Subject: New operating light for our treatment chairs

Hello,

We build dental treatment chairs and need an operating light for them, 8,000 a year. The dentist takes it by a handle on either side, aims it at the mouth from about 700 mm and lets go. It has to stay there, yet move with less than 10 N at the handle. We need at least 120 degrees of tilt and 270 degrees of turn about a vertical axis, with firm ends that take a 100 N pull on a handle.

At 700 mm we want at least 10,000 lux over a patch at least 120 mm wide and 60 mm high, but no higher than 90 mm, because of the patient's eyes. A hand in the beam must not black out the mouth. Switching and dimming must work without touching the light.

It plugs into our balancing arm. The socket is 22 mm across and 25 mm deep, leans 30 degrees from the vertical, and has an M5 screw through its wall 12.5 mm from the mouth. The arm balances up to 1.5 kg. The light may be 360 mm wide. The arm brings 12 V AC, on some chairs 24 V, to a two-way 2.8 mm crimp plug; please stay under 8 W. No cable may hang outside the light.

The handles must come off without tools for steam sterilising at 134 °C. The rest is wiped with disinfectant after each patient, and no liquid may reach the optics. It runs all day in a 25 °C room, without a fan.

We can pay 110 euros for the complete light. Our works turns, mills, bends and welds sheet metal, stamps, plates, paints and assembles. Our usual suppliers do plastic and rubber moulding, all common kinds of casting, forging, extrusion, glass, springs, circuit boards and standard parts.

Regards,
Purchasing, treatment chairs

The designer's answer:

**What the brief asks of the joints**

Two loads matter. In use the head must stay put, yet move with under 10 N. In misuse somebody pulls 100 N on a handle at the end of travel. With handles reaching 121 mm below the tilt axis and 162 mm out from the swivel axis, that pull gives 12 N·m on the tilt stop and, with the light aimed straight down, 100 × 0.202 = 20 N·m on the swivel stop.

**Layout**

| Question | Options | Choice and reason |
|---|---|---|
| Source | halogen; one large LED; six small LEDs | The smallest patch needs 10,000 lux × 0.0072 m² = 72 lm. Halogen at 8 W gives some 120 lm before a lens collects about a quarter of it. One LED behind one lens goes dark when a hand covers it. With six, one covered lens costs a sixth. |
| Support | one side arm; a yoke with two legs | With one arm, 100 N on the far handle puts 100 × 0.28 = 28 N·m across a single short pivot. Two hubs about 220 mm apart turn it into 124 N on the nearer one. |
| Holding | balance springs; friction | The head hangs close to its axis, with an estimated unbalance of 0.03 N·m. Friction holds that with fewer pieces. |
| Handles | on the head's face; on the tilt axis | On the axis, each handle turns the axle directly and comes off sideways, clear of the head. |

A cranked post joins the leaning socket to a vertical swivel axis. The spigot is 21.9 mm across before paint.

**Six beams, one low patch**

The lenses stand at 27 by 33 mm and have a focal length of 20 mm. The LEDs stand wider by 20/700, so 27.8 by 33.9 mm, and all six beams cross at 700 mm. A 2 mm emitter is enlarged 700/20 = 35 times, to 70 mm.

Upright flutes on the clear cover widen that spot. Their edge slopes are 0.372 outside and 0.202 inside, so the light bends by 0.59 × 0.170 and lands about 70 mm further out on each side at 700 mm. The patch becomes about 140 by 70 mm, measured at half its brightness. Black cones between LEDs and lenses stop stray light.

Six LEDs of 150 lm give 900 lm. The cones pass about 28%, and with 30% lost in the optics some 18,000 lux remain over the middle 70 mm. From there the light falls to none 105 mm out, so 60 mm out there are 18,000 × 45/70 = 11,600 lux. Flutes that bend it half as far would leave a ramp, 36,000 lux in the middle and only 36,000 × 10/70 = 5,100 lux at that edge.

**Power and heat**

Two rows of three LEDs take 0.62 A at 8.9 V, or 5.5 W. A switching converter accepts both supply voltages; a linear regulator on 24 V would turn more than half the power into heat. The heat sink's fins have 22 × 17 × 64 mm = 0.024 m² of side area. At 5 W/m²K that is 46 K above the air around them if all 5.5 W becomes heat. The gaps between the upright fins line up with slots in the rear shell.

**Tilt: friction in one hub, wires in the other**

In the left hub a nut squeezes a wave spring from 3.05 to 1.65 mm, which at 35 N/mm gives 49 N. Two rubbing faces at about 11 mm radius and a coefficient of 0.2 give 0.22 N·m, seven times the unbalance. After 0.7 mm of wear the spring still gives 24 N, or 0.11 N·m.

The right hub has no nut. There the lead lies in one loose turn round a smooth drum and enters the hollow axle. Keyed washers stop the tilt at both ends, which also protects the lead.

**Swivel: weight and drag kept apart**

A hard-tightened nut and a stop washer carry the weight, with a clip above as a second catch. Drag comes from an acetal pad pressed on the 14 mm shaft by disc springs with 145 N. The pad and the bushes opposite both rub: 2 × 145 × 0.2 × 0.007 = 0.41 N·m, and the weight adds a little. A hexagon key sets it from behind the post. Clamping the weight-carrying washer for friction instead would leave the nut that holds the lamp only lightly tightened.

**Handles that go into the steriliser**

The latch stays on the lamp, so only a welded plastic grip is sterilised. It slides onto a tapered seat whose unequal flanges let it on one way only. A push of 2.7 mm on the end button swings a hook out of a ledge. The button's spring, at about 0.57 N/mm, then pushes back with 6 N.

**Materials and processes at 8,000 a year**

| Pieces | Material | Process | What it asks of the shape |
|---|---|---|---|
| Yoke | aluminium A380 | die casting, milling, reaming | open channel, draft, stock on seats |
| Post | aluminium A356 | gravity die casting round a sand core, boring | 4.5 mm cast wall, stock in both bores |
| Grip seats | aluminium A380 | die casting, broaching | draft along the axis |
| Spigot, post core | aluminium 6061-T6 | turning; core also milled | chamfers, drill-size holes |
| Shaft, axles, brake screw | steel 11SMnPb30 | turning, zinc plating | thread run-out, room for plating |
| Stop washers | steel C45 | stamping, zinc plating | rounded corners |
| Catches | stainless 304 | stamping | rounded corners |
| Catch springs | stainless 304 | coiling | closed ends |
| Shells, yoke cover, mask | ABS | moulding | even walls, cored bosses |
| Clear cover, carrier | polycarbonate | moulding | draft; polished tool for the cover |
| Lenses | acrylic | moulding in polished steel | a thick lug to pack an 8 mm lens |
| Grip halves | PPSU | moulding, ultrasonic welding | locating pins, flat joint |
| Bushes, buttons, drum, brake pad | acetal | moulding | gates off sliding faces |
| Heat sink | aluminium 6063-T6 | extrusion, sawing, drilling | even fins, wide gaps |
| Boards | FR4 | etching, reflow | thermal vias under the LEDs |
| Gaskets, thermal pad | closed-cell foam, silicone | steel-rule die | plain outlines |

The price rules out milling the yoke from solid; casting also forms its wire channel, bosses and tilt stops. It also favours repeats: one axle serves both hubs, one bush is used four times and one stop washer three times.

The other screws, nuts, clip, wave and disc springs, spring pins, thrust washers, grommets, infrared sensor and plug are bought.

**Order of assembly**

1. Bond and screw the shaft into the yoke; add bushes, core, stop washer, nut and clip.
2. Fit bushes to the hubs, the axles with their thrust washers from inside, and the stop washers; then spring and nut on the left, drum on the right.
3. Thread the lead; close the yoke; fit post, spigot and brake, then the plug.
4. Build gaskets, optics, boards and heat sink into the front shell from behind.
5. Lay the axles' hexagons in the front shell, connect the wires and screw on the rear shell. Set both frictions.
6. Screw on the seats with their catches and buttons; click on the grips.

**Check against the brief**

| Target | Verdict |
|---|---|
| Width up to 360 mm | 325 mm over the grips with the present head; to be checked again once the lenses are spread |
| Mass up to 1.5 kg | Estimated at 1.1 to 1.3 kg with the present head; to be weighed with the new one |
| 120° tilt, 270° turn | Met: 150° and 300° |
| Stays put, under 10 N | To be tested. Tilt takes about 3 N at mid-grip and 6 N at the top finger hollow; swivel about 3 N |
| 100 N at the stops | To be tested. Swivel: 1,370 N on 5.7 mm² is 240 MPa, against 276 MPa yield. Tilt: 820 N if one hub takes it all, which on about 4.3 mm² of cast lug is 190 MPa, above the 160 MPa or so at which A380 yields. Lugs and washer tabs must overlap more before the test. An outward pull hangs on the catch, which needs the same test |
| Patch and 10,000 lux | To be tested. By calculation 10,000 lux reach 105 − 70 × 10/18 = 66 mm out, so some 130 mm of width by 70 mm of height |
| Hand in the beam | Not met: halfway to the mouth, all light for one point passes through 39 × 28 mm, which a palm covers. The lenses must stand further apart; how far has to be worked out and tested, and the head may grow only within 360 mm over the grips and 1.5 kg |
| Touch-free control | To be tested; sensor and controller are provided, the firmware is still to be written |
| Arm socket | Length, lean and screw met at nominal sizes: 25 mm long, 30° lean, M5 at 12.5 mm. The fit of the 21.9 mm spigot isn't shown. The paint takes most of the 0.1 mm of play, so the fit is to be gauged, and the spigot masked or turned smaller if it binds |
| 12 or 24 V AC, under 8 W | Estimated at 6.5 to 6.8 W; to be tested |
| No outside cable | Met: the lead runs through post, yoke and axle |
| Handles off without tools, 134 °C steam | Release met by a button; repeated sterilising to be tested |
| Wiping with disinfectant | To be tested on the ABS and polycarbonate |
| Dry optics | To be tested. Aimed down, the head turns its rear vents up to a wet cloth, and a gasket in front alone would leave the back open. So there are three: cover to front shell, cover to lens carrier, and carrier to LED board. Each is 2 mm of foam in a gap of 1.35 mm, squeezed by 0.65 mm. The carrier's screw holes behind the mask are blind |
| All day without a fan | No fan; about 71 °C at the sink if the air at its fins is at 25 °C. How much warmer the head's air gets, with the converter's heat in it, has to be worked out against the limits of LEDs and plastics; to be tested |
| 110 euros | Not costed; pieces and assembly have to be priced before release. Casting, moulding and repeated pieces serve it |

Weak spots still open:
- The cast tilt lugs have 3° of draft, so the washer's inboard edge lands first and must bed in; the larger overlap has to allow for it.
- The tilt friction is set at the works; reaching its nut means taking a seat off.
- The wave spring's rate must be confirmed with its supplier. So must its stress, some 1,750 MPa at 49 N: if it sets, a broader spring is needed.
- Below about 10.8 V AC the light begins to dip. The buyer has yet to say how low the chairs' 12 V falls.
- The rear vents are open, so the head may be wiped but not sprayed. Drips from a cloth can still reach the boards, which need a baffle or coating that isn't in the model yet.

**Hand shadows**

The model below still has the close lenses, and they hold up its release.

design.py (build123d, millimetres) builds the pieces and their assembly, and ends with product, the parts list, where each made piece names the folder of its shop programs. Its other words: bodies: what moves as one, the first standing still; joins: how the copies of a body hold; joints: a tree, each at 0 in the pose drawn; after: joints that move first; holds_by: the pair that keeps a setting, or hand, or load; stops: copies that meet at the end of a range; loops: pins that close a linkage; springs: their two ends; cables: drawn only; order: each copy with the way it comes from, and how far; show: about six seconds of the product at work; stands: false if it is held, hung or bolted down; mounted: what a wall, door or bench holds; comes_out: pulls right out; along: threaded on before the wire is fixed; part_of: the larger machine; yearly: how many are made in a year; spec: the ratings, loads, sizes and flows of such a product. Part 1 of 2:

FILE: design.py
"""Dental operating light: a six-LED head that tilts in a yoke, which swivels under a cranked post."""

from functools import cache
from math import cos, hypot, pi, radians, sin, tan

from build123d import *


# Head, yoke and grips are drawn about the tilt axis: x right, y up, z along the beam.
axis_height = 121
wall = 2.5
seam = 0.4
draft = 1

# Shells. An outline is half width, half height, corner x, corner y, corner radius.
rim_outline = (86.5, 45, 74, 41, 7)
front_outline = (82, 40, 70, 36.3, 4.5)
back_outline = (85, 43.8, 72.6, 39.9, 6)
window_outline = (50.5, 32.7, 45.5, 30.7, 10)
front_depth, face_radius = 34, 1000
back_depth = 32
shoulder_r, shoulder_blend = 29, 4
shell_screws = [(x, y) for x in (-88, 88) for y in (-17.5, 17.5)]
key_ribs, groove_rib, rib_t = (88, 101.5), 96, 1.6
lip_h, lip_x, lip_length = 2, 38, 50
vent, vent_y = (2.5, 20), 20
sensor_y = -rim_outline[1] + 1.1

# Screw bosses, for 2.9 tapping screws and M3
boss_d, clear_d, well_d, well_floor = 6, 3.4, 6.4, 2.5
abs_pilot_d, pc_pilot_d = 2.35, 2.5

# Optics
lens_pitch = (27, 33)
lens_d, lens_clear_d, lens_rim, lens_sag = 25.5, 23, 1.2, (5.5, 1.5)
lens_lug_d, lens_lug_h, lens_lug_y = 7, 2.9, 12.3  # takes a gate half as thick as the lens
focal_length, work_distance = 20, 700
led_pitch = tuple(p * (1 + focal_length / work_distance) for p in lens_pitch)
land_z, gasket_t, gasket_squeeze = 30, 2, 0.65
cover_t, flange_w, cover_rib_x = 2, 4, 19.5
flute_pitch, flutes, flute_rise = 3, 35, (0.27, 0.15)
mask_t, scallops = 1.8, 12
flange_z = land_z - gasket_t + gasket_squeeze - cover_t
mask_z = flange_z - mask_t
seat_z = mask_z - lens_rim - 0.05

# Carrier, boards and heat sink
carrier_size, carrier_z, cup_z = (134, 66), mask_z - wall, 20
cone_wall, cone_tip_r = 1.5, 4.5
carrier_screws = [(59, 12), (59, -12), (-59, 20), (-59, -20)]
sink_screws = [(x, y) for x in (-42.5, 42.5) for y in (-27, 27)]
control_screws = [(59, 26), (59, -26)]
board_t, pad_t = 1.6, 0.5
led_z, control_z = 5, 13
cone_z = led_z + gasket_t - gasket_squeeze  # foam fills the gap between the LED board and the cones
sink_size, sink_base = (95, 64), 3
fins, fin_pitch, fin_h, fin_root, fin_tip = 11, 7.5, 17, 2, 1.4
sink_z = led_z - board_t - pad_t
control_outline = [(48, -30), (73.5, -30), (79, -20), (79, 20), (73.5, 30), (48, 30)]
supply_socket, lamp_socket, sensor_socket, led_socket = (74.5, 5), (51.5, -10), (74.8, -11), (41.5, 0)

# Yoke. The arch lies between two half ellipses on straight legs.
arch_outer, arch_inner, arch_y = (124, 103), (108.6, 80), 40
arch_depth = (14, 22)  # half depth at the hubs and at the crown
yoke_wall, yoke_cover_wall = 3, 2
yoke_screw_angles = (36, 72, 108, 144)
brace_t, brace_step = 2.8, 9
hub_r, hub_x, hub_length = 20, 108, 19
hub_floor, cup_r = 3.5, 17.1
hub_end = hub_x + hub_length
lead_hole_x, lead_hole_angle, lead_hole_d = 117.6, 14, 6
neck_r, neck_y = 20, 146
neck_boss_r, neck_boss_y, neck_flats, neck_screw_y = 13, 155, 25.6, 150

# What both axles and the swivel shaft have
pivot_d, pivot_pitch, tip_d, flats, bore_d, bore_chamfer = 14, 1.5, 12, 9, 6, 0.8
bush_d, bush_length, bush_flange, washer_d = 17, 3.3, 1, 28
stop_t, tab_w, tab_r, key_play = 3, 8, 16.6, 0.06
stop_top, nut_h = bush_flange + stop_t, 7
tilt_range, swivel_range = (-30, 120), 150

# Axle, by distance from the middle of the head. The left hub holds the friction, the right one the lead's coil
axle_x, axle_tip, hexagon, hexagon_pinch = 86, 136.7, 19, 0.08
thrust_t, lug_w = 2.5, 4.5
axle_shoulder = hub_x - thrust_t
stack_x = hub_x + hub_floor
key_groove_d, key_groove_w = 15, 2.2
axle_hole_x, axle_hole_d, axle_hole_mouth = 121.5, 5.5, 6.5
tilt_spring, tilt_waves, tilt_spring_h = (19, 15, 0.25), 3, 1.65  # wave spring, 3.05 high when free, 35 N/mm: 49 N
take_up = 0.7  # how far the stop washer can follow wear before the flats end
drum_d, drum_flange_d, drum_flange, drum_play = 16.6, 32.4, 1, 0.1

# Swivel shaft, core and brake
stub_d, stub_y, stub_play = 18, 141, 0.04
collar_d, collar_h, end_play = 22, 1, 0.3
core_d, core_length = 37, 24
core_lug_r, core_lug_h = washer_d / 2 + 0.4, stop_top
core_y = neck_boss_y + collar_h + end_play + bush_flange
shaft_nut_top = core_y + core_length + stop_top + nut_h
clip_d, clip_t, clip_groove_w, clip_y = 10, 1.2, 1.25, shaft_nut_top + 1.3  # DIN 6799 10
shaft_top = clip_y + clip_groove_w + 2
brake_screw_d, brake_pitch, brake_screw_length, brake_angle = 10, 1.5, 10, 90
brake_hole_d, brake_tap_depth, brake_clear_d = 8.5, 9.2, 11
brake_socket, brake_socket_depth, brake_pilot = 5, 4, (5.1, 5)
brake_pin_d, brake_pin_length = 4, 3.2  # DIN 2093 guide, 0.2 under the discs' bore and longer than their free stack
brake_pad_d, brake_pad_t, brake_pad_flat, brake_recess, brake_saddle = 8.3, 2.4, 3.8, 1.4, 1
brake_spring, brake_spring_h, brake_discs = (8, 4.2, 0.4), 0.5, 5  # DIN 2093 A 8, each 0.6 high when free: 145 N

# Post and spigot
post_d, post_y, post_lower, post_upper = 44, neck_y + 0.5, 39.5, 49
crank, knee_r = 30, 28
spigot_d, spigot_length, spigot_bore = 21.9, 25, 12  # 22 mm light-arm socket, less the paint
plug_d = 34
post_wall, plug_length = 4.5, 14
core_bore_depth = core_y + core_length + core_lug_h + 0.2 - post_y
post_screw_angles, countersink_d = (30, 150), 9.6
core_screw_z = core_y + core_length / 2 - post_y
knee = Pos(0, 0, post_lower) * Rot(crank, 0, 0)

# Grip. A row is a point on the outer edge, one on the inner edge, half the depth, and how full the section is
grip_x = hub_end + seam
grip_rows = [
    ((110, 20), (118, -20), 20, 2), ((118, 20), (122, -20), 20, 2), ((126, 20), (125.8, -20), 20, 2), ((134, 20), (129, -20.1), 20, 2),
    ((142, 19.8), (131.5, -20.3), 19.8, 2.05), ((149.5, 18.3), (133.7, -20.8), 19.3, 2.15), ((154.3, 12.5), (135.6, -21.7), 18.5, 2.3),
    ((156, 3.5), (137.3, -23), 17.4, 2.45), ((156.8, -6.5), (138.8, -24.9), 16, 2.55), ((157.5, -17), (140.2, -27.6), 14.5, 2.55),
    ((158.2, -27.5), (141.6, -32), 13.2, 2.5), ((158.9, -38), (142.8, -39), 12.4, 2.5), ((159.6, -49), (143.9, -49), 12, 2.5),
    ((160.3, -61), (144.8, -61), 11.7, 2.5), ((160.9, -73), (145.6, -73), 11.5, 2.5), ((161.4, -85), (146.2, -85), 11.3, 2.5),
    ((161.8, -97), (146.8, -97), 11.2, 2.5), ((162.2, -109), (147.3, -109), 11.1, 2.5), ((162.5, -121), (147.7, -121), 11, 2.5),
    ((162.8, -133), (148, -133), 11, 2.5)]
hollows = [(144.6, -40), (146.8, -61), (148.2, -82.5), (149.2, -104)]
grip_pins = [(150, -29), (154.2, -93)]
button_d, button_top, button_slant = 21, 160.3, 3

# Grip seat: its section is a stack of bars, each from y, to y, width
seat_top, seat_bottom, seat_side, seat_end = 11.2, -13, 11.2, 149.5
seat_bars = [(8.8, seat_top, 25), (-7, seat_top, 17), (-1.5, 1.5, 2 * seat_side), (seat_bottom, 0, 12), (seat_bottom, -10.8, 22)]
seat_hole, seat_hole_r, seat_hole_y = (flats + 0.1, tip_d + 0.1), 1.5, -0.05
cap_d, cap_t, cap_flat, seat_screw_x = 34.6, 2, 17, 133.2
cap_x = grip_x - cap_t
socket_play, socket_wall = 0.3, 2.2  # play a side, at the side ribs and at the corners of the seat's flanges
parting_play = socket_play + 0.1  # the tunnel's draft opens roof and floor toward the grip's parting

# Catch, a bell crank: places are measured from its pin
catch_pin, catch_pin_d, catch_pin_length = Vector(132.5, -9.6), 2, 12
catch_t, eye_r = 1.5, 2.9
tail, tail_d, heel = Vector(10.3, 8.25), 3.2, Vector(-4.1, 3.1)
ledge, hook_depth, hook_angle, hook_play = Vector(11.8, -3.5), 2.4, 24, 0.4
button_travel, catch_swing = 2.7, 17
button_x, button_floor = seat_end + button_travel, button_top - 2.5
stem_web, stem_x = 3.6, axle_tip + button_travel + 0.5
stem_window, stem_window_z = (catch_t + 1, tail_d + 0.1), catch_pin.X + tail.X - button_x
spring_d, spring_wire, spring_length, spring_free = 14.4, 0.8, button_floor - seat_end, 16

UP = (Align.CENTER, Align.CENTER, Align.MIN)
NECK = Plane((0, 0, 0), x_dir=(1, 0, 0), z_dir=(0, 1, 0))


def barrel(outline, grow=0, z=0):
    """A rounded rectangle with four bowed sides."""
    w, h, x, y, r = outline
    top, side = (x * x / (h - y) + h - y) / 2, (y * y / (w - x) + w - x) / 2
    up, out = Vector(x, y - h + top) / top, Vector(x - w + side, y) / side
    x, y, _ = Vector(x, y) + (up + out) * grow / (1 + up.dot(out))
    with BuildSketch() as shape:
        with BuildLine():
            for s in (1, -1):
                ThreePointArc((s * x, s * y), (0, s * (h + grow)), (-s * x, s * y))
                ThreePointArc((-s * x, s * y), (-s * (w + grow), 0), (-s * x, -s * y))
        make_face()
        fillet(shape.vertices(), r + grow)
    return Pos(0, 0, z) * shape.face()


def taper(d, z0, z1, angle=0.5):
    """A drafted boss or core pin, d across at z0 and growing toward z1."""
    plane = Plane((0, 0, z0), z_dir=(0, 0, z1 - z0))
    return Solid.make_cone(d / 2, d / 2 + abs(z1 - z0) * tan(radians(angle)), abs(z1 - z0), plane)


def pilot(z, depth, d=abs_pilot_d):
    """The cored hole for a tapping screw that enters at z."""
    return taper(d, z, z + depth, -0.5)


def rib(x, y, w, h, height=35, angle=0.5):
    """A drafted rib, w by h on the parting and growing toward its root."""
    g = height * tan(radians(angle))
    foot = Plane((x - w / 2, y + h / 2, 0), x_dir=(1, 0, 0), z_dir=(0, -1, 0))
    return Solid.make_wedge(w, height, h, -g, -g, w + g, h + g, foot)


def rod(r, x0, x1):
    """A cylinder on the tilt axis."""
    return Solid.make_cylinder(r, x1 - x0, Plane.YZ.offset(x0))


def leaning(x, way):
    """The drafted end face at x of a half whose outside looks along way."""
    return Plane((x, 0, 0), z_dir=(way * cos(radians(draft)), 0, sin(radians(draft))))


def face_curve(inset=0):
    """The wide cylinder that gives the head's face its crown."""
    return Solid.make_cylinder(face_radius - inset, 120, Plane((0, -60, front_depth - face_radius), x_dir=(0, 0, -1), z_dir=(0, 1, 0)))


@cache
def shell_body(front, inset=0):
    """Half of the head with its shoulders, as a solid that lies inset under the skin."""
    outline, depth, edge = (front_outline, front_depth, 3.2) if front else (back_outline, back_depth, 5)
    with BuildPart() as body:
        loft([barrel(rim_outline, -inset), barrel(outline, -inset, depth + 0.2)])
        if front:
            add(face_curve(inset), mode=Mode.INTERSECT)
        else:
            split(bisect_by=Plane.XY.offset(depth - inset), keep=Keep.BOTTOM)
        fillet(body.faces().sort_by(Axis.Z)[-1].edges(), edge - inset)
        with BuildSketch() as shoulder:
            Polygon((70, 0), (hub_x + 2, 0), (hub_x + 2, hub_r - inset), (104.2 - 0.6 * inset, hub_r - inset),
                    (100 - 0.6 * inset, shoulder_r - 2 - inset), (70, shoulder_r - inset), align=None)
            corners = shoulder.vertices().sort_by(Axis.X)[2:4]
            fillet(corners[0], 6.5 - inset)
            fillet(corners[1], 4 + inset)
        revolve(axis=Axis.X, revolution_arc=180)
        add(shoulder.sketch.mirror(Plane.YZ))
        revolve(axis=Axis.X, revolution_arc=180)
        on_shoulder = lambda p: p.Z > 1 and abs(p.X) < 90 and abs(hypot(p.Y, p.Z) + inset - shoulder_r + 1) < 1.2
        fillet(body.edges().filter_by(lambda e: on_shoulder(e @ 0.5) and abs((e @ 0.5).X) > 72), shoulder_blend + inset)
        if not inset:
            for s in (1, -1):
                split(bisect_by=leaning(s * (hub_x - seam), s), keep=Keep.BOTTOM)
    return body.part


def make_sensor(grow=0):
    """Bought infrared emitter and receiver behind a dark window; its waist sits in the shells' rims"""
    with BuildPart() as sensor:
        with BuildSketch():
            r = 8 + grow
            Polygon((0, -20 * grow), (r, -20 * grow), (r, 0.2), (r - 1, 1.2), (r - 1, 1.5), (r, 2.8), (r, 9), (0, 9), align=None)
        revolve(axis=Axis.Y)
    return sensor.part


def lips(grow, z0, z1):
    """The four strips of lip that locate one shell in the other"""
    with BuildPart() as strips:
        with BuildSketch(Plane.XY.offset(z0)):
            add(barrel(rim_outline, -1.3 + grow))
            add(barrel(rim_outline, -2.4 - 5 * grow), mode=Mode.SUBTRACT)
            with GridLocations(2 * lip_x, 0, 2, 1):
                bands = Rectangle(lip_length + 2 * grow, 100, mode=Mode.PRIVATE)
            add(bands, mode=Mode.INTERSECT)
        extrude(amount=z1 - z0)
    return strips.part


def half_shell(front, bosses):
    """What both shells have: the wall, their bosses, and the ribs that key the axles."""
    with BuildPart() as inside:
        add(bosses)
        add([rib(s * x, 0, rib_t, 60) for x in (*key_ribs, groove_rib) for s in (1, -1)])
        add(shell_body(front, wall / 2), mode=Mode.INTERSECT)
        with BuildSketch(*[Plane.YZ.offset(s * x) for x in key_ribs for s in (1, -1)]):
            RegularPolygon((hexagon - hexagon_pinch) / 2, 6, major_radius=False)
        extrude(amount=2, both=True, mode=Mode.SUBTRACT)
        add(rod(key_groove_d / 2 + 0.2, -hub_x, hub_x), mode=Mode.SUBTRACT)
    with BuildPart() as shell:
        add(shell_body(front))
        add(shell_body(front, wall).split(Plane.XY.offset(land_z), Keep.BOTTOM), mode=Mode.SUBTRACT)
        add(inside.part)
        add(Pos(0, sensor_y) * make_sensor(0.1), mode=Mode.SUBTRACT)
    return shell.part


def make_front_shell():
    bosses = [Pos(p) * taper(boss_d, 0, 30) for p in shell_screws] + [Pos(p) * taper(boss_d, cup_z, 33) for p in carrier_screws]
    with BuildPart() as shell:
        add(half_shell(True, bosses))
        add(lips(0, -lip_h, 0))
        extrude(barrel(window_outline, 0.1, front_depth + 1), amount=-6, taper=draft, mode=Mode.SUBTRACT)
        with Locations(*shell_screws):
            add(pilot(0, 18), mode=Mode.SUBTRACT)
        with Locations(*carrier_screws):
            add(pilot(cup_z, land_z - cup_z), mode=Mode.SUBTRACT)
    return shell.part


def make_rear_shell():
    """Drawn with its outside toward +z"""
    with BuildPart() as shell:
        add(half_shell(False, [Pos(p) * taper(well_d + 3.4, 0, 30) for p in shell_screws]))
        add(lips(0.1, 0, lip_h + 0.2), mode=Mode.SUBTRACT)
        with Locations(*shell_screws):
            add(taper(well_d, well_floor, 35), mode=Mode.SUBTRACT)
            Cylinder(clear_d / 2, well_floor, align=UP, mode=Mode.SUBTRACT)
        with BuildSketch(Plane.XY.offset(back_depth)):
            with GridLocations(fin_pitch, 2 * vent_y, fins + 1, 2):
                SlotOverall(vent[1], vent[0], rotation=90)
        extrude(amount=-wall, mode=Mode.SUBTRACT)
    return shell.part


def make_gasket():
    """Seals the cover against the front shell, and a second one seals it against the lens carrier"""
    with BuildPart() as gasket:
        with BuildSketch():
            add(barrel(window_outline, flange_w))
            add(barrel(window_outline, 0.2), mode=Mode.SUBTRACT)
        extrude(amount=gasket_t)
    return gasket.part


def fluted(depth, rise, z):
    """What lies between z and a sheet of upright flutes, whose crests lie depth under the face."""
    level = lambda x: front_depth - depth - x * x / 2 / face_radius
    edges = [(k - flutes / 2) * flute_pitch for k in range(flutes + 1)]
    with BuildPart() as block:
        with BuildSketch(Plane.XZ):
            with BuildLine():
                for a, b in zip(edges, edges[1:]):
                    ThreePointArc((a, level(a) - rise), ((a + b) / 2, level((a + b) / 2)), (b, level(b) - rise))
                Polyline((edges[-1], level(edges[-1]) - rise), (edges[-1], z), (edges[0], z), (edges[0], level(edges[0]) - rise))
            make_face()
        extrude(amount=40, both=True)
        extrude(barrel(window_outline, -1.9, flange_z), amount=10, taper=draft, mode=Mode.INTERSECT)
    return block.part


def make_cover():
    """Clear window with a smooth border; its flutes are deeper outside than inside, which spreads the light sideways."""
    with BuildPart() as cover:
        extrude(barrel(window_outline, -0.2, flange_z + cover_t), amount=6, taper=draft)
        add(face_curve(), mode=Mode.INTERSECT)
        extrude(barrel(window_outline, flange_w, flange_z), amount=cover_t)
        with Locations((0, 0, flange_z + cover_t)):
            with GridLocations(2 * cover_rib_x, 2 * window_outline[1] - 2.5, 2, 2):
                Cone(0.9, 0.8, 4.8, align=UP)  # ribs that centre it in the window
        add([fluted(0.1, flute_rise[0], 40), fluted(0.1 + cover_t, flute_rise[1], 0)], mode=Mode.SUBTRACT)
    return cover.part


def make_mask():
    """Black plate whose scalloped openings hold the lenses by their rims."""
    with BuildPart() as mask:
        with BuildSketch():
            add(barrel(window_outline))
            with GridLocations(*lens_pitch, 3, 2):
                Circle(lens_clear_d / 2 + 0.2, mode=Mode.SUBTRACT)
                with PolarLocations(lens_d / 2 - 2.5, scallops, 180 / scallops):
                    Circle(2.3, mode=Mode.SUBTRACT)
        extrude(amount=mask_t)
        with Locations((0, 1.8, mask_t), (0, -1.8, mask_t)):
            Box(96, 1.2, 1, align=UP)
        with Locations(*[(x, y, -2) for x, y in sink_screws[::3]]):
            Cylinder(clear_d / 2 - 0.1, 2, align=UP)  # pegs
    return mask.part


def make_lens():
    """Biconvex collimator with two parabolic faces, and a lug on the LED's side through which it is packed."""
    r, front, back = lens_clear_d / 2, lens_rim + lens_sag[0], -lens_sag[1]
    with BuildPart() as lens:
        with BuildSketch(Plane.XZ):
            with BuildLine():
                Bezier((0, back), (r / 2, back), (r, 0))
                Polyline((r, 0), (lens_d / 2, 0), (lens_d / 2, lens_rim), (r, lens_rim))
                Bezier((r, lens_rim), (r / 2, front), (0, front))
                Line((0, front), (0, back))
            make_face()
        revolve(axis=Axis.Z)
        add(Pos(0, lens_lug_y) * taper(lens_lug_d, 0, -lens_lug_h, -2) & taper(lens_d, 0, -lens_lug_h, -2))
        split(bisect_by=NECK.offset(lens_lug_y), keep=Keep.BOTTOM)  # the gate's flat
    return lens.part


def lens_places():
    """The six lenses, each with its lug toward the other row."""
    return [place * Rot(0, 0, 180 * (place.position.Y > 0)) for place in GridLocations(*lens_pitch, 3, 2)]


def lug_pocket(grow=0):
    """The room for a lens's lug"""
    return Pos(0, lens_lug_y) * taper(lens_lug_d + 0.2 + 2 * grow, seat_z - lens_lug_h - 0.2 - grow, mask_z)


def light_cone(grow=0):
    """The room between one LED and its lens."""
    return Solid.make_cone(cone_tip_r + grow, lens_clear_d / 2 + grow, seat_z - cone_z, Plane.XY.offset(cone_z))


def make_carrier():
    """Seats the lenses, shades the LEDs from each other, and carries both boards and the heat sink"""
    with BuildPart() as carrier:
        with BuildSketch(Plane.XY.offset(carrier_z)):
            RectangleRounded(*carrier_size, 6)
        extrude(amount=wall)
        with BuildSketch(Plane.XY.offset(carrier_z)):
            add(barrel(window_outline, flange_w))
            add(barrel(window_outline, 0.2), mode=Mode.SUBTRACT)
        extrude(amount=wall + mask_t - gasket_t + gasket_squeeze)  # rim that squeezes the second gasket
        with Locations(*lens_places()):
            add([light_cone(cone_wall), lug_pocket(cone_wall)])
            add([light_cone(), lug_pocket()], mode=Mode.SUBTRACT)
            with Locations((0, 0, seat_z)):
                Cylinder(lens_d / 2 + 0.1, mask_z - seat_z, align=UP, mode=Mode.SUBTRACT)
        with Locations(*carrier_screws):
            add(taper(boss_d + 4, cup_z - 2, carrier_z, draft))
            add(taper(boss_d + 0.4, cup_z, mask_z, draft), mode=Mode.SUBTRACT)
            Cylinder(clear_d / 2, mask_z, align=UP, mode=Mode.SUBTRACT)
        for points, z in ((sink_screws, led_z), (control_screws, control_z)):
            with Locations(*points):
                add(taper(boss_d, z, carrier_z))
                add(taper(clear_d, z + 10, mask_z), mode=Mode.SUBTRACT)  # leaves a floor that keeps liquid out
                add(pilot(z, 9, pc_pilot_d), mode=Mode.SUBTRACT)
    return carrier.part


def sink_plate(thickness):
    with BuildPart() as plate:
        with BuildSketch():
            RectangleRounded(*sink_size, 2)
            with Locations(*sink_screws):
                Circle(clear_d / 2, mode=Mode.SUBTRACT)
        extrude(amount=thickness)
    return plate.part


def make_led_board():
    return sink_plate(board_t)

def make_led_gasket():
    """Seals the cones against the LED board; the carrier's bosses locate it"""
    with BuildPart() as gasket:
        with BuildSketch():
            RectangleRounded(*sink_size, 2)
            with GridLocations(*lens_pitch, 3, 2):
                Circle(cone_tip_r, mode=Mode.SUBTRACT)
            with Locations(*sink_screws):
                Circle(boss_d / 2 + 0.2, mode=Mode.SUBTRACT)
            with Locations((sink_size[0] / 2, 0)):
                Rectangle(20, 20, mode=Mode.SUBTRACT)  # clears the board's socket
        extrude(amount=gasket_t)
    return gasket.part


def make_thermal_pad():
    return sink_plate(pad_t)


def make_control_board():
    """Drawn from its component side, which faces the rear"""
    with BuildPart() as board:
        with BuildSketch():
            Polygon(*control_outline, align=None)
            with Locations(*control_screws):
                Circle(clear_d / 2, mode=Mode.SUBTRACT)
        extrude(amount=board_t)
    return board.part


def sink_section():
    """Corners of the extruded profile, as (across, up from the flat face)."""
    w, top = sink_size[0] / 2, sink_base + fin_h
    fin = [(fin_root / 2 + 0.5, sink_base), (fin_root / 2, sink_base + 0.5), (fin_tip / 2, top - 0.4), (fin_tip / 2 - 0.4, top)]
    fin += [(-x, z) for x, z in fin[::-1]]
    return [(-w, 0), (w, 0), (w, sink_base), *[(((fins - 1) / 2 - k) * fin_pitch + x, z) for k in range(fins) for x, z in fin], (-w, sink_base)]


def make_heat_sink():
    """Upright fins"""
    with BuildPart() as sink:
        with BuildSketch(Plane.XZ):
            Polygon(*sink_section(), align=None)
        extrude(amount=sink_size[1] / 2, both=True)
        with Locations(*sink_screws):
            Hole(clear_d / 2)
    return sink.part

def arch_station(angle, drop=0):
    """A section of the arch: its plane (x from the inner edge outward, y along the depth), width and depth."""
    c, s = cos(radians(angle)), sin(radians(angle))
    inner, outer = (Vector(a * c, arch_y + b * s - drop) for a, b in (arch_inner, arch_outer))
    across = outer - inner
    return Plane(inner, x_dir=across, z_dir=across.cross(Vector(0, 0, 1))), across.length, arch_depth[0] + (arch_depth[1] - arch_depth[0]) * s * s


@cache
def arch(inset=0):
    """One half of the arch: a flat outer band, a narrow ridge, and a belly that rounds to the inner edge."""
    stations = [*[(0, drop) for drop in (64, 48, 32, 16)], *[(a, 0) for a in range(0, 181, 9)], *[(180, drop) for drop in (16, 32, 48, 64)]]
    sections = []
    for angle, drop in stations:
        plane, w, d = arch_station(angle, drop)
        t, top = inset, d - inset
        with BuildLine() as line:
            Bezier((t, 0), (t + 0.03 * d, 0.5 * d - 0.6 * t), (w - 9 + 0.2 * t, top - 1.2 - 0.1 * t), (w - 5.5, top - 0.3))
            Bezier((w - 5.5, top - 0.3), (w - 3.5 - 0.4 * t, top + 0.2 - 0.08 * t), (w - 1.3 - t, top + 0.2 - 0.2 * t), (w - 1.1 - t, top - 2))
            Polyline((w - 1.1 - t, top - 2), (w - t, 0), (t, 0))
        sections.append(plane * line.wire())
    return Solid.make_loft(sections).split(NECK.offset(8 - inset))


def yoke_screws():
    """Where the cover's screws stand, with x pointing to the outer band"""
    return [Location(plane.from_local_coords((w - 7, 0)), (0, 0, Vector(1, 0).get_signed_angle(plane.x_dir, Vector(0, 0, 1))))
            for plane, w, _ in map(arch_station, yoke_screw_angles)]


def yoke_bosses(d, inset):
    """Screw bosses, each tied to the outer band"""
    with BuildPart() as bosses:
        with Locations(*yoke_screws()):
            add([taper(d, 0, 25, 1.5), rib(4, 0, 6, d - 3, 25, 1.5)])
        add(arch(inset), mode=Mode.INTERSECT)
    return bosses.part


def yoke_braces():
    """Zigzag ribs from edge to edge, which keep the open channel from twisting"""
    stations = [arch_station(0, 17), *map(arch_station, range(0, 181, brace_step)), arch_station(180, 17)]
    nodes = [plane.from_local_coords((2 if k % 2 else w - 2.2, 0)) for k, (plane, w, _) in enumerate(stations)]
    with BuildPart() as braces:
        for a, b in zip(nodes, nodes[1:]):
            with Locations(Plane((a + b) / 2, x_dir=b - a, z_dir=(0, 0, 1))):
                add(rib(0, 0, (b - a).length, brace_t, 25, 1.5))
        add(arch(yoke_wall / 2), mode=Mode.INTERSECT)
    return braces.part


def hub_cup():
    lug_draft = 3
    flank, r = tab_w / 2 - bush_flange * tan(radians(lug_draft)), washer_d / 2
    with BuildPart() as cup:
        add(Plane.YZ * taper(2 * cup_r, stack_x, hub_end + 1, 2.4))
        fillet(cup.edges().filter_by(GeomType.CIRCLE).sort_by(Axis.X)[0], 0.8)
        with BuildSketch(Plane.YZ.offset(stack_x)):
            for s, angle in zip((-1, 1), tilt_range):
                corners = [(r, s * flank), (hub_r, s * flank), (hub_r, s * (flank + lug_w)), (r - 2, s * (flank + lug_w))]
                Polygon(*corners[::s], align=None, rotation=180 + angle)
        extrude(amount=stop_top - 0.3, taper=lug_draft, mode=Mode.SUBTRACT)
    return cup.part


def neck_screws():
    """The drafted flats on the neck's boss, front and back"""
    return [Rot(0, turn, 0) * Pos(0, neck_screw_y, neck_flats / 2) * Rot(-draft, 0, 0) for turn in (0, 180)]


@cache
def yoke_casting():
    """The yoke without its holes."""
    room = arch(yoke_wall).split(Plane((0, hub_r + 0.3, 0), z_dir=(0, 1, -0.05)))
    with BuildPart() as neck:
        with BuildSketch(Plane.XY):
            Polygon((0, 138), (neck_r, 138), (neck_r, neck_y), (neck_r - 2.2, neck_y), (neck_r - 2.7, neck_y - 1.8), (neck_boss_r + 0.8, neck_y - 1.8),
                    (neck_boss_r + 0.4, neck_y - 1), (neck_boss_r, neck_boss_y), (0, neck_boss_y), align=None)
        revolve(axis=Axis.Y)
        split(bisect_by=Plane((0, arch_y + arch_outer[1] - yoke_wall + 0.1, 0), z_dir=(0, 1, 0.03)))
        with Locations(*neck_screws()):
            with Locations((0, neck_y - neck_screw_y - 1, 0)):
                Box(12, 12, 2, align=(Align.CENTER, Align.MIN, Align.MIN), mode=Mode.SUBTRACT)
    with BuildPart() as yoke:
        add(arch())
        add([rod(hub_r, hub_x, hub_end), rod(hub_r, -hub_end, -hub_x), neck.part])
        add([room, hub_cup(), hub_cup().mirror(Plane.YZ)], mode=Mode.SUBTRACT)
        add([yoke_bosses(boss_d + 0.5, yoke_wall / 2), yoke_braces()])
    return yoke.part


def lead_hole():
    """Where the lead passes from the arch into the right hub, z pointing out"""
    return Pos(lead_hole_x, 0) * Rot(-90 - lead_hole_angle, 0, 0) * Pos(0, 0, hub_r)


def make_yoke():
    with BuildPart() as yoke:
        add(yoke_casting())
        add(rod(bush_d / 2, -hub_end, hub_end), mode=Mode.SUBTRACT)
        with Locations(NECK.offset(neck_boss_y).location):
            Hole(stub_d / 2, neck_boss_y - stub_y + 2)
        with Locations((0, neck_screw_y)):
            Cylinder(2.25, 2 * neck_boss_r + 2, mode=Mode.SUBTRACT)
        with Locations(lead_hole()):
            Cylinder(lead_hole_d / 2, 8, mode=Mode.SUBTRACT)
        with Locations(*yoke_screws()):
            Cylinder(1.5, 7, align=UP, mode=Mode.SUBTRACT)
            Cylinder(1.25, 8.5, align=UP, mode=Mode.SUBTRACT)
    return yoke.part


def yoke_cover_ends():
    """The room that hubs and neck take out of the cover."""
    return [rod(hub_r + 0.3, -150, 150), Solid.make_cylinder(neck_r + 0.3, 30, NECK.offset(arch_y + arch_outer[1] - 5))]


def make_yoke_cover():
    """Closes the wire channel from behind"""
    with BuildPart() as cover:
        add(arch())
        add(arch(yoke_cover_wall), mode=Mode.SUBTRACT)
        add(yoke_bosses(well_d + 2.8, yoke_cover_wall / 2))
        add(yoke_cover_ends(), mode=Mode.SUBTRACT)
        with Locations(*yoke_screws()):
            add(taper(well_d, well_floor, 30), mode=Mode.SUBTRACT)
            Cylinder(clear_d / 2, well_floor, align=UP, mode=Mode.SUBTRACT)
    return cover.part


def make_bush():
    """Flange on z = 0, sleeve below. The stop washer keeps it in, so the sleeve's fit only centres it"""
    with BuildPart() as bush:
        Cylinder(washer_d / 2, bush_flange, align=UP)
        with Locations((0, 0, -bush_length)):
            Cylinder(bush_d / 2 + 0.04, bush_length, align=UP)
        chamfer(bush.edges().sort_by(Axis.Z)[0], 0.4)
        Hole(pivot_d / 2 + 0.1)
    return bush.part


def keyhole(d, play):
    """A round with two flats that face x."""
    with BuildSketch() as shape:
        Circle(d / 2 + play)
        Rectangle(flats + 2 * play, d + 2, mode=Mode.INTERSECT)
    return shape.face()


def stop_washer_outline():
    with BuildSketch() as shape:
        Circle(tab_r)
        Rectangle(tab_r + 1, tab_w, align=(Align.MIN, Align.CENTER), mode=Mode.INTERSECT)
        Circle(washer_d / 2)
        fillet(shape.vertices().filter_by(lambda v: v.X > 0 and abs(v.Y) > 1), 0.5)
    return shape.face()


def make_stop_washer():
    """Keyed to the pivot's flats; its tab ends the travel"""
    with BuildPart() as washer:
        with BuildSketch():
            add(stop_washer_outline())
            add(keyhole(pivot_d, key_play), mode=Mode.SUBTRACT)
        extrude(amount=stop_t)
    return washer.part


def flat_cutters(z):
    """What the mill takes off a pivot from z upward to leave its two flats."""
    return [Solid.make_box(5, 20, 50, Plane((x, -10, z))) for x in (flats / 2, -flats / 2 - 5)]


def drilling(d, depth):
    """A blind drilled hole from z = 0 upward, with its point."""
    return Solid.make_cylinder(d / 2, depth) + Solid.make_cone(d / 2, 0, d / 2 / tan(radians(70)), Plane.XY.offset(depth))


def threaded_end(tip, thread_top):
    """(radius, place along the axis) from a pivot's tip to where its thread begins."""
    r = tip_d / 2
    return [(r - 0.5, tip), (r, tip - 0.5), (r, thread_top + 1), (pivot_d / 2, thread_top)]


axle_profile = [*threaded_end(axle_tip, cap_x - 1.2), (pivot_d / 2, axle_shoulder)]
axle_bore_depth = axle_hole_x + bore_d / 2 - axle_x
axle_flats_x = stack_x + bush_flange - take_up


def make_axle():
    """Along z, at its distance from the middle of the head, x up; hollow for the lead"""
    with BuildPart() as axle:
        with BuildSketch(Plane.XY.offset(axle_x)):
            RegularPolygon(hexagon / 2, 6, major_radius=False)
        extrude(amount=axle_shoulder - axle_x)
        with BuildSketch(Plane.XZ):
            Polygon((0, axle_shoulder), *axle_profile[::-1], (0, axle_tip), align=None)
        revolve(axis=Axis.Z)
        with BuildSketch(Plane.XZ):
            with Locations((key_groove_d / 2, groove_rib)):
                Rectangle(5, key_groove_w, align=(Align.MIN, Align.CENTER))
        revolve(axis=Axis.Z, mode=Mode.SUBTRACT)
        add([*flat_cutters(axle_flats_x), Pos(0, 0, axle_x) * drilling(bore_d, axle_bore_depth)], mode=Mode.SUBTRACT)
        chamfer(axle.faces().sort_by(Axis.Z)[0].inner_wires()[0].edges(), bore_chamfer)
        with Locations(radial(flats / 2, axle_hole_x, 0) * Rot(180, 0, 0)):
            add([drilling(axle_hole_d, flats / 2), taper(axle_hole_mouth, 0, 1, -45)], mode=Mode.SUBTRACT)
        with Locations(radial(0, seat_screw_x, 0)):
            Hole(2)
    return axle.part


def make_lead_drum():
    """Turns with the right axle. The lead lies round it in a loose coil, kept off the stop by its flange and off the axle by its slot"""
    length = cap_x - stack_x - stop_top - 2 * drum_play
    with BuildPart() as drum:
        Cylinder(drum_flange_d / 2, drum_flange, align=UP)
        add(taper(drum_d, length, 0))
        add(taper(pivot_d + 0.24, drum_flange, length), mode=Mode.SUBTRACT)
        extrude(keyhole(pivot_d, 0.12), amount=drum_flange, mode=Mode.SUBTRACT)
        with BuildSketch(Plane.XY.offset(length)):
            with Locations((drum_d / 2, 0)):
                Rectangle(8, 3)
        extrude(amount=-7, taper=draft, mode=Mode.SUBTRACT)
    return drum.part


shaft_profile = [*threaded_end(shaft_top, shaft_nut_top), (pivot_d / 2, neck_boss_y + collar_h), (collar_d / 2, neck_boss_y + collar_h)]
stub_r = (stub_d - stub_play) / 2
stub_profile = [(stub_r - 0.5, stub_y), (stub_r, stub_y + 0.5), (stub_r, neck_boss_y), (collar_d / 2, neck_boss_y)]
shaft_flats_y = core_y + core_length + bush_flange


def make_swivel_shaft():
    """Hollow for the lead. Its collar seats on the yoke, and its nut draws the stop washer hard onto the flats' ends"""
    with BuildPart() as shaft:
        with BuildSketch(Plane.XZ):
            Polygon((bore_d / 2, stub_y + bore_chamfer), (bore_d / 2 + bore_chamfer, stub_y), *stub_profile, *shaft_profile[::-1],
                    (bore_d / 2, shaft_top), align=None)
            with Locations((clip_d / 2, clip_y)):
                Rectangle(5, clip_groove_w, align=Align.MIN, mode=Mode.SUBTRACT)
        revolve(axis=Axis.Z)
        add(flat_cutters(shaft_flats_y), mode=Mode.SUBTRACT)
        with Locations(radial(0, neck_screw_y, 0)):
            Hole(2)
    return shaft.part


def make_brake_pad():
    """Its saddle beds on the swivel shaft; the recess in its back clears the screw's pin even with the discs flat"""
    with BuildPart() as pad:
        with Locations((0, 0, -brake_saddle)):
            Cylinder(brake_pad_d / 2, brake_saddle + brake_pad_t, align=UP)
        with Locations((0, 0, -pivot_d / 2)):
            Cylinder(pivot_d / 2, pivot_d, rotation=(0, 90, 0), mode=Mode.SUBTRACT)
        with Locations((0, 0, brake_pad_t)):
            Hole(brake_pin_d / 2 + 0.15, brake_recess)
        split(bisect_by=Plane.YZ.offset(brake_pad_flat), keep=Keep.BOTTOM)  # the gate's flat
    return pad.part


brake_tip = -brake_screw_length - brake_pin_length
brake_head = [(brake_screw_d / 2 - 1, 0), (brake_screw_d / 2, -1)]
brake_point = [(brake_pin_d / 2 - 0.2, brake_tip), (brake_pin_d / 2, brake_tip + 0.2), (brake_pin_d / 2, -brake_screw_length),
               (brake_screw_d / 2 - 1, -brake_screw_length), (brake_screw_d / 2, 1 - brake_screw_length)]


def make_brake_screw():
    """M10 set screw whose pin carries the disc springs clear of the core's thread"""
    with BuildPart() as screw:
        with BuildSketch(Plane.XZ):
            Polygon((0, 0), (0, brake_tip), *brake_point, *brake_head[::-1], align=None)
        revolve(axis=Axis.Z)
        add(Rot(180, 0, 0) * drilling(*brake_pilot), mode=Mode.SUBTRACT)
        with BuildSketch():
            RegularPolygon(brake_socket / 2, 6, major_radius=False)
        extrude(amount=-brake_socket_depth, mode=Mode.SUBTRACT)
    return screw.part


def radial(r, z, angle):
    """A place on a cylinder about z, with its own z pointing outward."""
    return Rot(0, 0, angle) * Pos(r, 0, z) * Rot(0, 90, 0)


BRAKE_HOLE = radial(core_d / 2, core_length / 2, brake_angle)


def make_core():
    """Bearing housing inside the post; the stop washer's tab lands flat on either side of its lug"""
    flank = radians(180 - swivel_range)
    apex = tab_w / 2 / sin(flank)
    with BuildPart() as core:
        Cylinder(core_d / 2 - 0.025, core_length + core_lug_h, align=UP)
        chamfer(core.edges().filter_by(GeomType.CIRCLE), 0.3)
        Hole(bush_d / 2)
        with BuildSketch(Plane.XY.offset(core_length)):
            Circle(core_d)
            Polygon((0, apex), (15 * tan(flank), apex + 15), (-15 * tan(flank), apex + 15), align=None, mode=Mode.SUBTRACT)
            Circle(core_lug_r)
        extrude(amount=core_lug_h, mode=Mode.SUBTRACT)
        with Locations(*[radial(core_d / 2, core_length / 2, a) for a in post_screw_angles]):
            Hole(2, 11)
        with Locations(BRAKE_HOLE):
            CounterBoreHole(brake_hole_d / 2, brake_screw_d / 2, brake_tap_depth, 13)
    return core.part


def make_spigot():
    with BuildPart() as spigot:
        with Locations((0, 0, -plug_length)):
            Cylinder(plug_d / 2 - 0.025, plug_length, align=UP)
        Cylinder(spigot_d / 2, spigot_length, align=UP)
        chamfer(spigot.edges().filter_by(GeomType.CIRCLE).filter_by(lambda e: e.radius > spigot_d / 2 + 1 or e.center().Z > 1), 0.5)
        Hole(spigot_bore / 2)
        chamfer(spigot.edges().filter_by(GeomType.CIRCLE).filter_by(lambda e: e.radius < spigot_bore / 2 + 1), 0.5)
        with Locations(*[radial(plug_d / 2, -plug_length / 2, a) for a in post_screw_angles]):
            Hole(2, 12)
        with Locations(radial(spigot_d / 2, spigot_length / 2, 90)):
            Hole(2.5, 7)  # M5 fixing screw of the arm
    return spigot.part


def elbow(d, past=0):
    """A round bar along the post's cranked axis, running past both its ends."""
    with BuildPart() as bar:
        with BuildLine() as path:
            FilletPolyline((0, 0, -past), (0, 0, post_lower), (knee * Pos(0, 0, post_upper + past)).position, radius=knee_r)
        with BuildSketch(Plane.XY.offset(-past)):
            Circle(d / 2)
        sweep(path=path.wire())
    return bar.part


def post_room(past=0):
    """The cored room in the post, narrowed at the top to leave a seat for the spigot"""
    with BuildPart() as room:
        add(elbow(post_d - 2 * post_wall, past))
        with BuildSketch(Plane(knee * Pos(0, 0, post_upper - plug_length - 2) * Rot(90, 0, 0))):
            Polygon((plug_d / 2 - 1, 0), (post_d / 2, -10), (post_d / 2, 40), (plug_d / 2 - 1, 40), align=None)
        revolve(axis=Axis(knee), mode=Mode.SUBTRACT)
    return room.part


def post_screws():
    """Mouths of the four countersinks at the back of the post"""
    return [place * radial(post_d / 2, z, a) for place, z in ((Pos(), core_screw_z), (knee, post_upper - plug_length / 2)) for a in post_screw_angles]


def post_casting():
    with BuildPart() as post:
        add(elbow(post_d))
        fillet(post.faces().filter_by(GeomType.PLANE).edges(), 0.8)
        add(post_room(1), mode=Mode.SUBTRACT)
    return post.part


def make_post():
    with BuildPart() as post:
        add(post_casting())
        Cylinder(core_d / 2, core_bore_depth, align=UP, mode=Mode.SUBTRACT)
        with Locations(knee * Pos(0, 0, post_upper)):
            Hole(plug_d / 2, plug_length)
        with Locations(*post_screws()):
            CounterSinkHole(2.25, countersink_d / 2, 7, 90)
        with Locations(radial(post_d / 2, core_screw_z, brake_angle)):
            Hole(brake_clear_d / 2, 7)
    return post.part


@cache
def grip_body(inset=0):
    """One half of a grip with its finger hollows, as a solid that lies inset under the skin."""
    outer, inner = ([Vector(row[side]) for row in grip_rows] for side in (0, 1))
    sections = []
    for k, (*_, depth, full) in enumerate(grip_rows):
        before, after = max(k - 1, 0), min(k + 1, len(grip_rows) - 1)
        a, b = (edge[k] + (edge[after] - edge[before]).normalized().cross(Vector(0, 0, way * inset)) for edge, way in ((outer, 1), (inner, -1)))
        turns = [j * pi / 8 for j in range(1, 8)]
        reach = [(abs(cos(t)) ** full + sin(t) ** full) ** (-1 / full) for t in turns]
        points = [(a + b) / 2 + (a - b) / 2 * r * cos(t) + Vector(0, 0, (depth - inset) * r * sin(t)) for t, r in zip(turns, reach)]
        lean, rise = (b - a) * 0.006, Vector(0, 0, (depth - inset) * pi / 8)
        curve = Edge.make_spline([a, *points, b], [lean + rise, lean - rise], parameters=list(range(9)), scale=False)
        sections.append(Wire([curve, Edge.make_line(b, a)]))
    with BuildPart() as body:
        add(Solid.make_loft(sections))
        split(bisect_by=leaning(grip_x + inset, -1), keep=Keep.BOTTOM)
        split(bisect_by=Plane((0, inset - axis_height, 0), z_dir=(0, 1, -tan(radians(2)))))
        fillet(body.edges().filter_by(lambda e: e.center().Z > 1 and e.center().Y < 5 - axis_height), 3.5 - inset)
        for x, y in hollows:
            with BuildSketch():
                with Locations((x - 6, y)):
                    Ellipse(6 + inset, 13 + inset)
            revolve(axis=Axis((x + 45, 0, 0), (0, 1, 0)), mode=Mode.SUBTRACT)
        if not inset:
            fillet(body.faces().filter_by(GeomType.REVOLUTION).edges().filter_by(lambda e: e.center().Z > 1), 3)
    return body.part


def socket_edge(x, side, wall=0):
    """A point at x on the roof (side 1) or floor (side -1) of the tunnel through a grip, which narrows like the seat"""
    return Vector(x, (seat_top if side > 0 else seat_bottom) + side * (parting_play + wall - (x - grip_x) * tan(radians(draft))))


@cache
def socket_tunnel():
    """The tunnel's room in one half: it steps down behind the catch's ledge, and a rib guides the seat sideways"""
    edge, drop = socket_edge(catch_pin.X + ledge.X, -1), hook_depth + 0.8
    with BuildPart() as tunnel:
        with BuildSketch() as side:
            Polygon(socket_edge(hub_x, -1), edge, edge - (drop * tan(radians(hook_angle)), drop), (button_top, edge.Y - drop),
                    socket_edge(button_top, 1), socket_edge(hub_x, 1), align=None)
            fillet(side.vertices().sort_by(Axis.X)[2:4], 0.4)
        extrude(amount=hub_r, taper=0.5)
        with BuildSketch():
            Polygon((hub_x, seat_bottom - 1.3), (grip_x, seat_bottom - 1.3), (grip_x + 3, seat_bottom), (hub_x, seat_bottom), align=None)
        extrude(amount=2)  # lead-in for the catch
        with Locations(Pos(grip_x, 0, seat_side + socket_play) * Rot(0, draft, 0)):
            add(rib(0, 0, 80, 1.5, 15), mode=Mode.SUBTRACT)
    return tunnel.part


def grip_openings():
    """The socket's mouth and the hole for the button."""
    return socket_tunnel() & rod(cap_d / 2 - 0.1, hub_x + 10, grip_x + wall + 1), rod(button_d / 2 + 0.25, seat_end + 1, button_top + 20)


@cache
def grip_rooms():
    """The hollows above the tunnel and in the leg, which the weld seals"""
    step, drop = socket_edge(catch_pin.X + ledge.X - 5, -1, socket_wall), hook_depth + 0.8
    with BuildPart() as rooms:
        add(grip_body(wall))
        with BuildSketch() as jacket:
            Polygon(socket_edge(hub_x, -1, socket_wall), step, step + (2, -drop), (button_top, step.Y - drop),
                    socket_edge(button_top, 1, socket_wall), socket_edge(hub_x, 1, socket_wall), align=None)
            fillet(jacket.vertices().sort_by(Axis.X)[2:4], 2.2)
        extrude(amount=hub_r, taper=-0.5, mode=Mode.SUBTRACT)
    return rooms.part


@cache
def grip_half():
    """What both halves have: a wall round the two hollows, and the smooth, open tunnel that takes the seat."""
    with BuildPart() as bosses:
        add([Pos(p) * taper(4.4, 0, 20) for p in grip_pins])
        add(grip_body(wall / 2), mode=Mode.INTERSECT)
    with BuildPart() as half:
        add(grip_body())
        add([grip_rooms(), grip_body(wall) & socket_tunnel()], mode=Mode.SUBTRACT)
        add(grip_openings(), mode=Mode.SUBTRACT)
        add(bosses.part)
    return half.part


def make_grip_pin_half():
    """As welded: the ridge that the ultrasonic weld melts is left off"""
    with BuildPart() as half:
        add(grip_half())
        with Locations(*[(x, y, -2.5) for x, y in grip_pins]):
            Cylinder(1, 2.5, align=UP)
    return half.part


def make_grip_socket_half():
    with BuildPart() as half:
        add(grip_half().mirror(Plane.XY))
        with Locations(*grip_pins):
            add(taper(2.15, 0, -8, -0.5), mode=Mode.SUBTRACT)
    return half.part

@cache
def seat_casting():
    """The seat without its holes: a cap for the hub, a tapered key with a pointed nose, and the catch's slot."""
    length, roof = seat_end - grip_x, catch_pin.Y + heel.Y
    with BuildPart() as seat:
        with BuildSketch(Plane.YZ.offset(grip_x)) as section:
            for y0, y1, width in seat_bars:
                with Locations((y0, 0)):
                    Rectangle(y1 - y0, width, align=(Align.MIN, Align.CENTER))
            fillet(section.vertices(), 0.6)
        extrude(amount=length, taper=draft)
        with BuildSketch():
            Polygon((grip_x, 0), (seat_end, 0), (seat_end, 12), (seat_end - 7, 18), (grip_x, 18), align=None)
        revolve(axis=Axis.X, mode=Mode.INTERSECT)
        for x, y in ((grip_x, roof - 0.02), (axle_tip + 1, -2)):
            with BuildSketch(Plane.YZ.offset(x)):
                with Locations((y, 0)):
                    Rectangle(15, catch_t + 0.25 + 2 * (x - grip_x) * tan(radians(draft)), align=(Align.MAX, Align.CENTER))
            extrude(amount=length, taper=-draft, mode=Mode.SUBTRACT)
        add(rod(cap_d / 2, cap_x, grip_x))
        split(bisect_by=Plane.XY.offset(cap_flat), keep=Keep.BOTTOM)  # the gate's flat
    return seat.part


SEAT_SCREW = Pos(seat_screw_x, seat_top - 0.1) * Rot(-90, 0, 0)


def make_seat():
    """Screwed onto the axle's flats. It closes the hub, carries the grip, and houses catch and button"""
    with BuildPart() as seat:
        add(seat_casting())
        with BuildSketch(Plane.YZ.offset(cap_x)):
            with Locations((seat_hole_y, 0)):
                RectangleRounded(*seat_hole, seat_hole_r)
        extrude(amount=seat_end - cap_x, mode=Mode.SUBTRACT)
        with Locations(SEAT_SCREW):
            CounterSinkHole(2.25, countersink_d / 2, 8, 90)
        with Locations(catch_pin):
            Hole(catch_pin_d / 2, 8)
    return seat.part

def make_button():
    """Along z from its rim, x up. Its stem slides in the seat; the catch's tail stands in the stem's window and keeps it there."""
    height, floor = button_top - button_x, button_floor - button_x
    crown = Plane((0, 0, height), z_dir=(tan(radians(button_slant)), 0, 1))
    with BuildPart() as button:
        add(taper(button_d - 0.3, height + 1, 0).split(crown, Keep.BOTTOM))
        fillet(button.faces().sort_by(Axis.Z)[-1].edges(), 0.8)
        add(taper(button_d - 4.4, floor, 0), mode=Mode.SUBTRACT)
        with BuildSketch(Plane.XY.offset(floor)):
            add(keyhole(tip_d, -0.05))
            with GridLocations(stem_web + 5, 0, 2, 1):
                Rectangle(5, 4.6, mode=Mode.SUBTRACT)
        extrude(amount=stem_x - button_floor, taper=0.5)
        with Locations((0, 0, stem_window_z)):
            Box(flats, *stem_window, mode=Mode.SUBTRACT)
    return button.part


def make_catch():
    """A bell crank on its pin: the button pushes its tail, its hook holds the grip's ledge, and its heel stops it"""
    lean = tan(radians(hook_angle))
    root = Vector(ledge.X + hook_play + (-eye_r - ledge.Y) * lean, -eye_r)
    tip = Vector(ledge.X + hook_play - hook_depth * lean, ledge.Y - hook_depth)
    with BuildPart() as catch:
        with BuildSketch() as shape:
            Polygon((heel.X, -1), (-1.5, -eye_r), root, tip, tip + (1.6, 0), tip + (5.1, 2), (tip.X + 5.1, -1), (tail.X + 0.4, 1.5), tail + (1.15, 0),
                    tail - (1.15, 0), (tail.X - 1.9, 1.5), (eye_r + 1, 1.5), (0, eye_r), (heel.X + 1.5, heel.Y), heel, align=None)
            fillet(shape.vertices().filter_by(lambda v: v.Y < tail.Y - 1), 0.5)
            with Locations(tail):
                Circle(tail_d / 2)
            Circle(catch_pin_d / 2 + 0.06, mode=Mode.SUBTRACT)
        extrude(amount=catch_t)
    return catch.part


def ring(outer, inner, height):
    with BuildPart() as piece:
        Cylinder(outer / 2, height, align=UP)
        Hole(inner / 2)
    return piece.part


def make_catch_spring():
    """The envelope of the fitted coil, which pushes the button out and so the hook down"""
    return ring(spring_d, spring_d - 2 * spring_wire, spring_length)


def make_disc_springs(outer, inner, thickness, height, count):
    """DIN 2093 disc springs as fitted, rim down and then by turns."""
    ro, ri, land = outer / 2, inner / 2, 0.2
    disc = [(ri, height - thickness), (ro - land, 0), (ro, 0), (ro, thickness), (ri + land, height), (ri, height)]
    with BuildPart() as springs:
        with BuildSketch(Plane.XZ):
            for k in range(count):
                Polygon(*[(r, k * height + (height - z if k % 2 else z)) for r, z in disc[::(-1) ** k]], align=None)
        revolve(axis=Axis.Z)
    return springs.part


def make_wave_spring():
    """One turn with a gap, as fitted: its troughs stand on the stop washer and its crests under the nut"""
    outer, inner, thickness = tilt_spring
    rise, turn = (tilt_spring_h - thickness) / 2, [radians(a) for a in range(5, 360, 5)]
    with BuildPart() as spring:
        with BuildLine() as edges:
            for d in (inner, outer):
                Spline([(d / 2 * cos(a), d / 2 * sin(a), rise * (1 - cos(tilt_waves * a))) for a in turn])
        add(Solid.extrude(Face.make_surface_from_curves(*edges.edges()), (0, 0, thickness)))
    return spring.part


def make_nut():
    """ISO 8675 M14 x 1.5"""
    with BuildPart() as nut:
        with BuildSketch():
            RegularPolygon(21 / 2, 6, major_radius=False)
            Circle(pivot_d / 2, mode=Mode.SUBTRACT)
        extrude(amount=nut_h)
    return nut.part


def make_clip():
    """DIN 6799 10"""
    with BuildPart() as clip:
        with BuildSketch():
            Circle(10)
            Circle(clip_d / 2, mode=Mode.SUBTRACT)
            Rectangle(10, 8.3, align=(Align.MIN, Align.CENTER), mode=Mode.SUBTRACT)
        extrude(amount=clip_t)
    return clip.part


def make_pan_screw(d, length, head_d=5.5, head_h=2.4):
    with BuildPart() as screw:
        Cylinder(head_d / 2, head_h, align=UP)
        fillet(screw.edges().sort_by(Axis.Z)[-1], 1)
        with Locations((0, 0, -length)):
            Cylinder(d / 2, length, align=UP)
        with Locations((0, 0, head_h)):
            Box(3, 0.7, 2.4, mode=Mode.SUBTRACT)
            Box(0.7, 3, 2.4, mode=Mode.SUBTRACT)
    return screw.part


def make_post_screw():
    """ISO 10642 M4 x 12"""
    with BuildPart() as screw:
        with BuildSketch(Plane.XZ):
            Polygon((0, -12), (2, -12), (2, -2.48), (4.48, 0), (0, 0), align=None)
        revolve(axis=Axis.Z)
        with BuildSketch():
            RegularPolygon(1.25, 6, major_radius=False)
        extrude(amount=-1.8, mode=Mode.SUBTRACT)
    return screw.part


def make_lead_bush():
    """Nylon push-in bush for a 6 mm hole, without the barbed ribs on its shank"""
    with BuildPart() as bush:
        Cylinder(3.7, 0.8, align=UP)
        with Locations((0, 0, -3.5)):
            Cylinder(bore_d / 2 + 0.02, 3.5, align=UP)
        Hole(2.2)
    return bush.part


def make_cord_grip():
    """Rubber bung that grips both cores and passes a pull on the plug to the spigot"""
    with BuildPart() as grip:
        Cylinder(spigot_bore / 2 + 0.25, 8, align=UP)
        with Locations((0, 0, -2)):
            Cylinder(spigot_bore / 2 + 1.5, 2, align=UP)
        with GridLocations(3.2, 0, 2, 1):
            Hole(0.7)
    return grip.part


def make_plug():
    """Two-way nylon housing; the wires enter at z = 0."""
    with BuildPart() as plug:
        Box(9, 6, 8, align=UP)
        with Locations((0, 0, 8)):
            Box(12, 8, 13, align=UP)
        fillet(plug.edges().filter_by(Axis.Z), 0.6)
        with Locations((-7, 0, 8)):
            Box(2, 3.5, 11.5, align=UP)
        with Locations((0, 0, 10)):
            Box(10, 6, 11, align=UP, mode=Mode.SUBTRACT)
        with GridLocations(4, 0, 2, 1):
            Box(3.2, 4.5, 4, align=UP, mode=Mode.SUBTRACT)
    return plug.part


# Places in the product
HEAD = Pos(0, 0, axis_height) * Rot(90, 0, 0)
BACK = HEAD * Rot(0, 180, 0)
SIDES = (HEAD, BACK)
AXLES = [side * Plane.YZ.location for side in SIDES]
SWIVEL = Pos(0, 0, axis_height) * Rot(0, 0, -90)
STACKS = [*[axle * Pos(0, 0, stack_x) * Rot(0, 0, 180) for axle in AXLES], SWIVEL * Pos(0, 0, core_y + core_length)]
BRAKE = Pos(0, 0, axis_height + core_y) * radial(pivot_d / 2, core_length / 2, brake_angle)
SUNK = Pos(0, 0, 4.48 - countersink_d / 2)
POST = Pos(0, 0, axis_height + post_y)
SPIGOT = POST * knee * Pos(0, 0, post_upper)
CONTROL = HEAD * Pos(0, 0, control_z) * Rot(180, 0, 0)
PLUG = Plane((6.5, -40, 380.5), x_dir=(0.5, 0.2, -0.85), z_dir=(0.72, 0.42, 0.56)).location
behind = lambda points, z: [HEAD * Pos(x, y, z) * Rot(180, 0, 0) for x, y in points]

if __name__ == "__main__":
    tapping, long_tapping, machine_screw = make_pan_screw(2.9, 9.5), make_pan_screw(2.9, 13), make_pan_screw(3, 8)
    lens, axle, bush, stop_washer, nut, post_screw = make_lens(), make_axle(), make_bush(), make_stop_washer(), make_nut(), make_post_screw()
    pin_half, socket_half, button, catch, spring = make_grip_pin_half(), make_grip_socket_half(), make_button(), make_catch(), make_catch_spring()
    seat, spring_pin = make_seat(), ring(catch_pin_d + 0.04, 1.2, catch_pin_length)
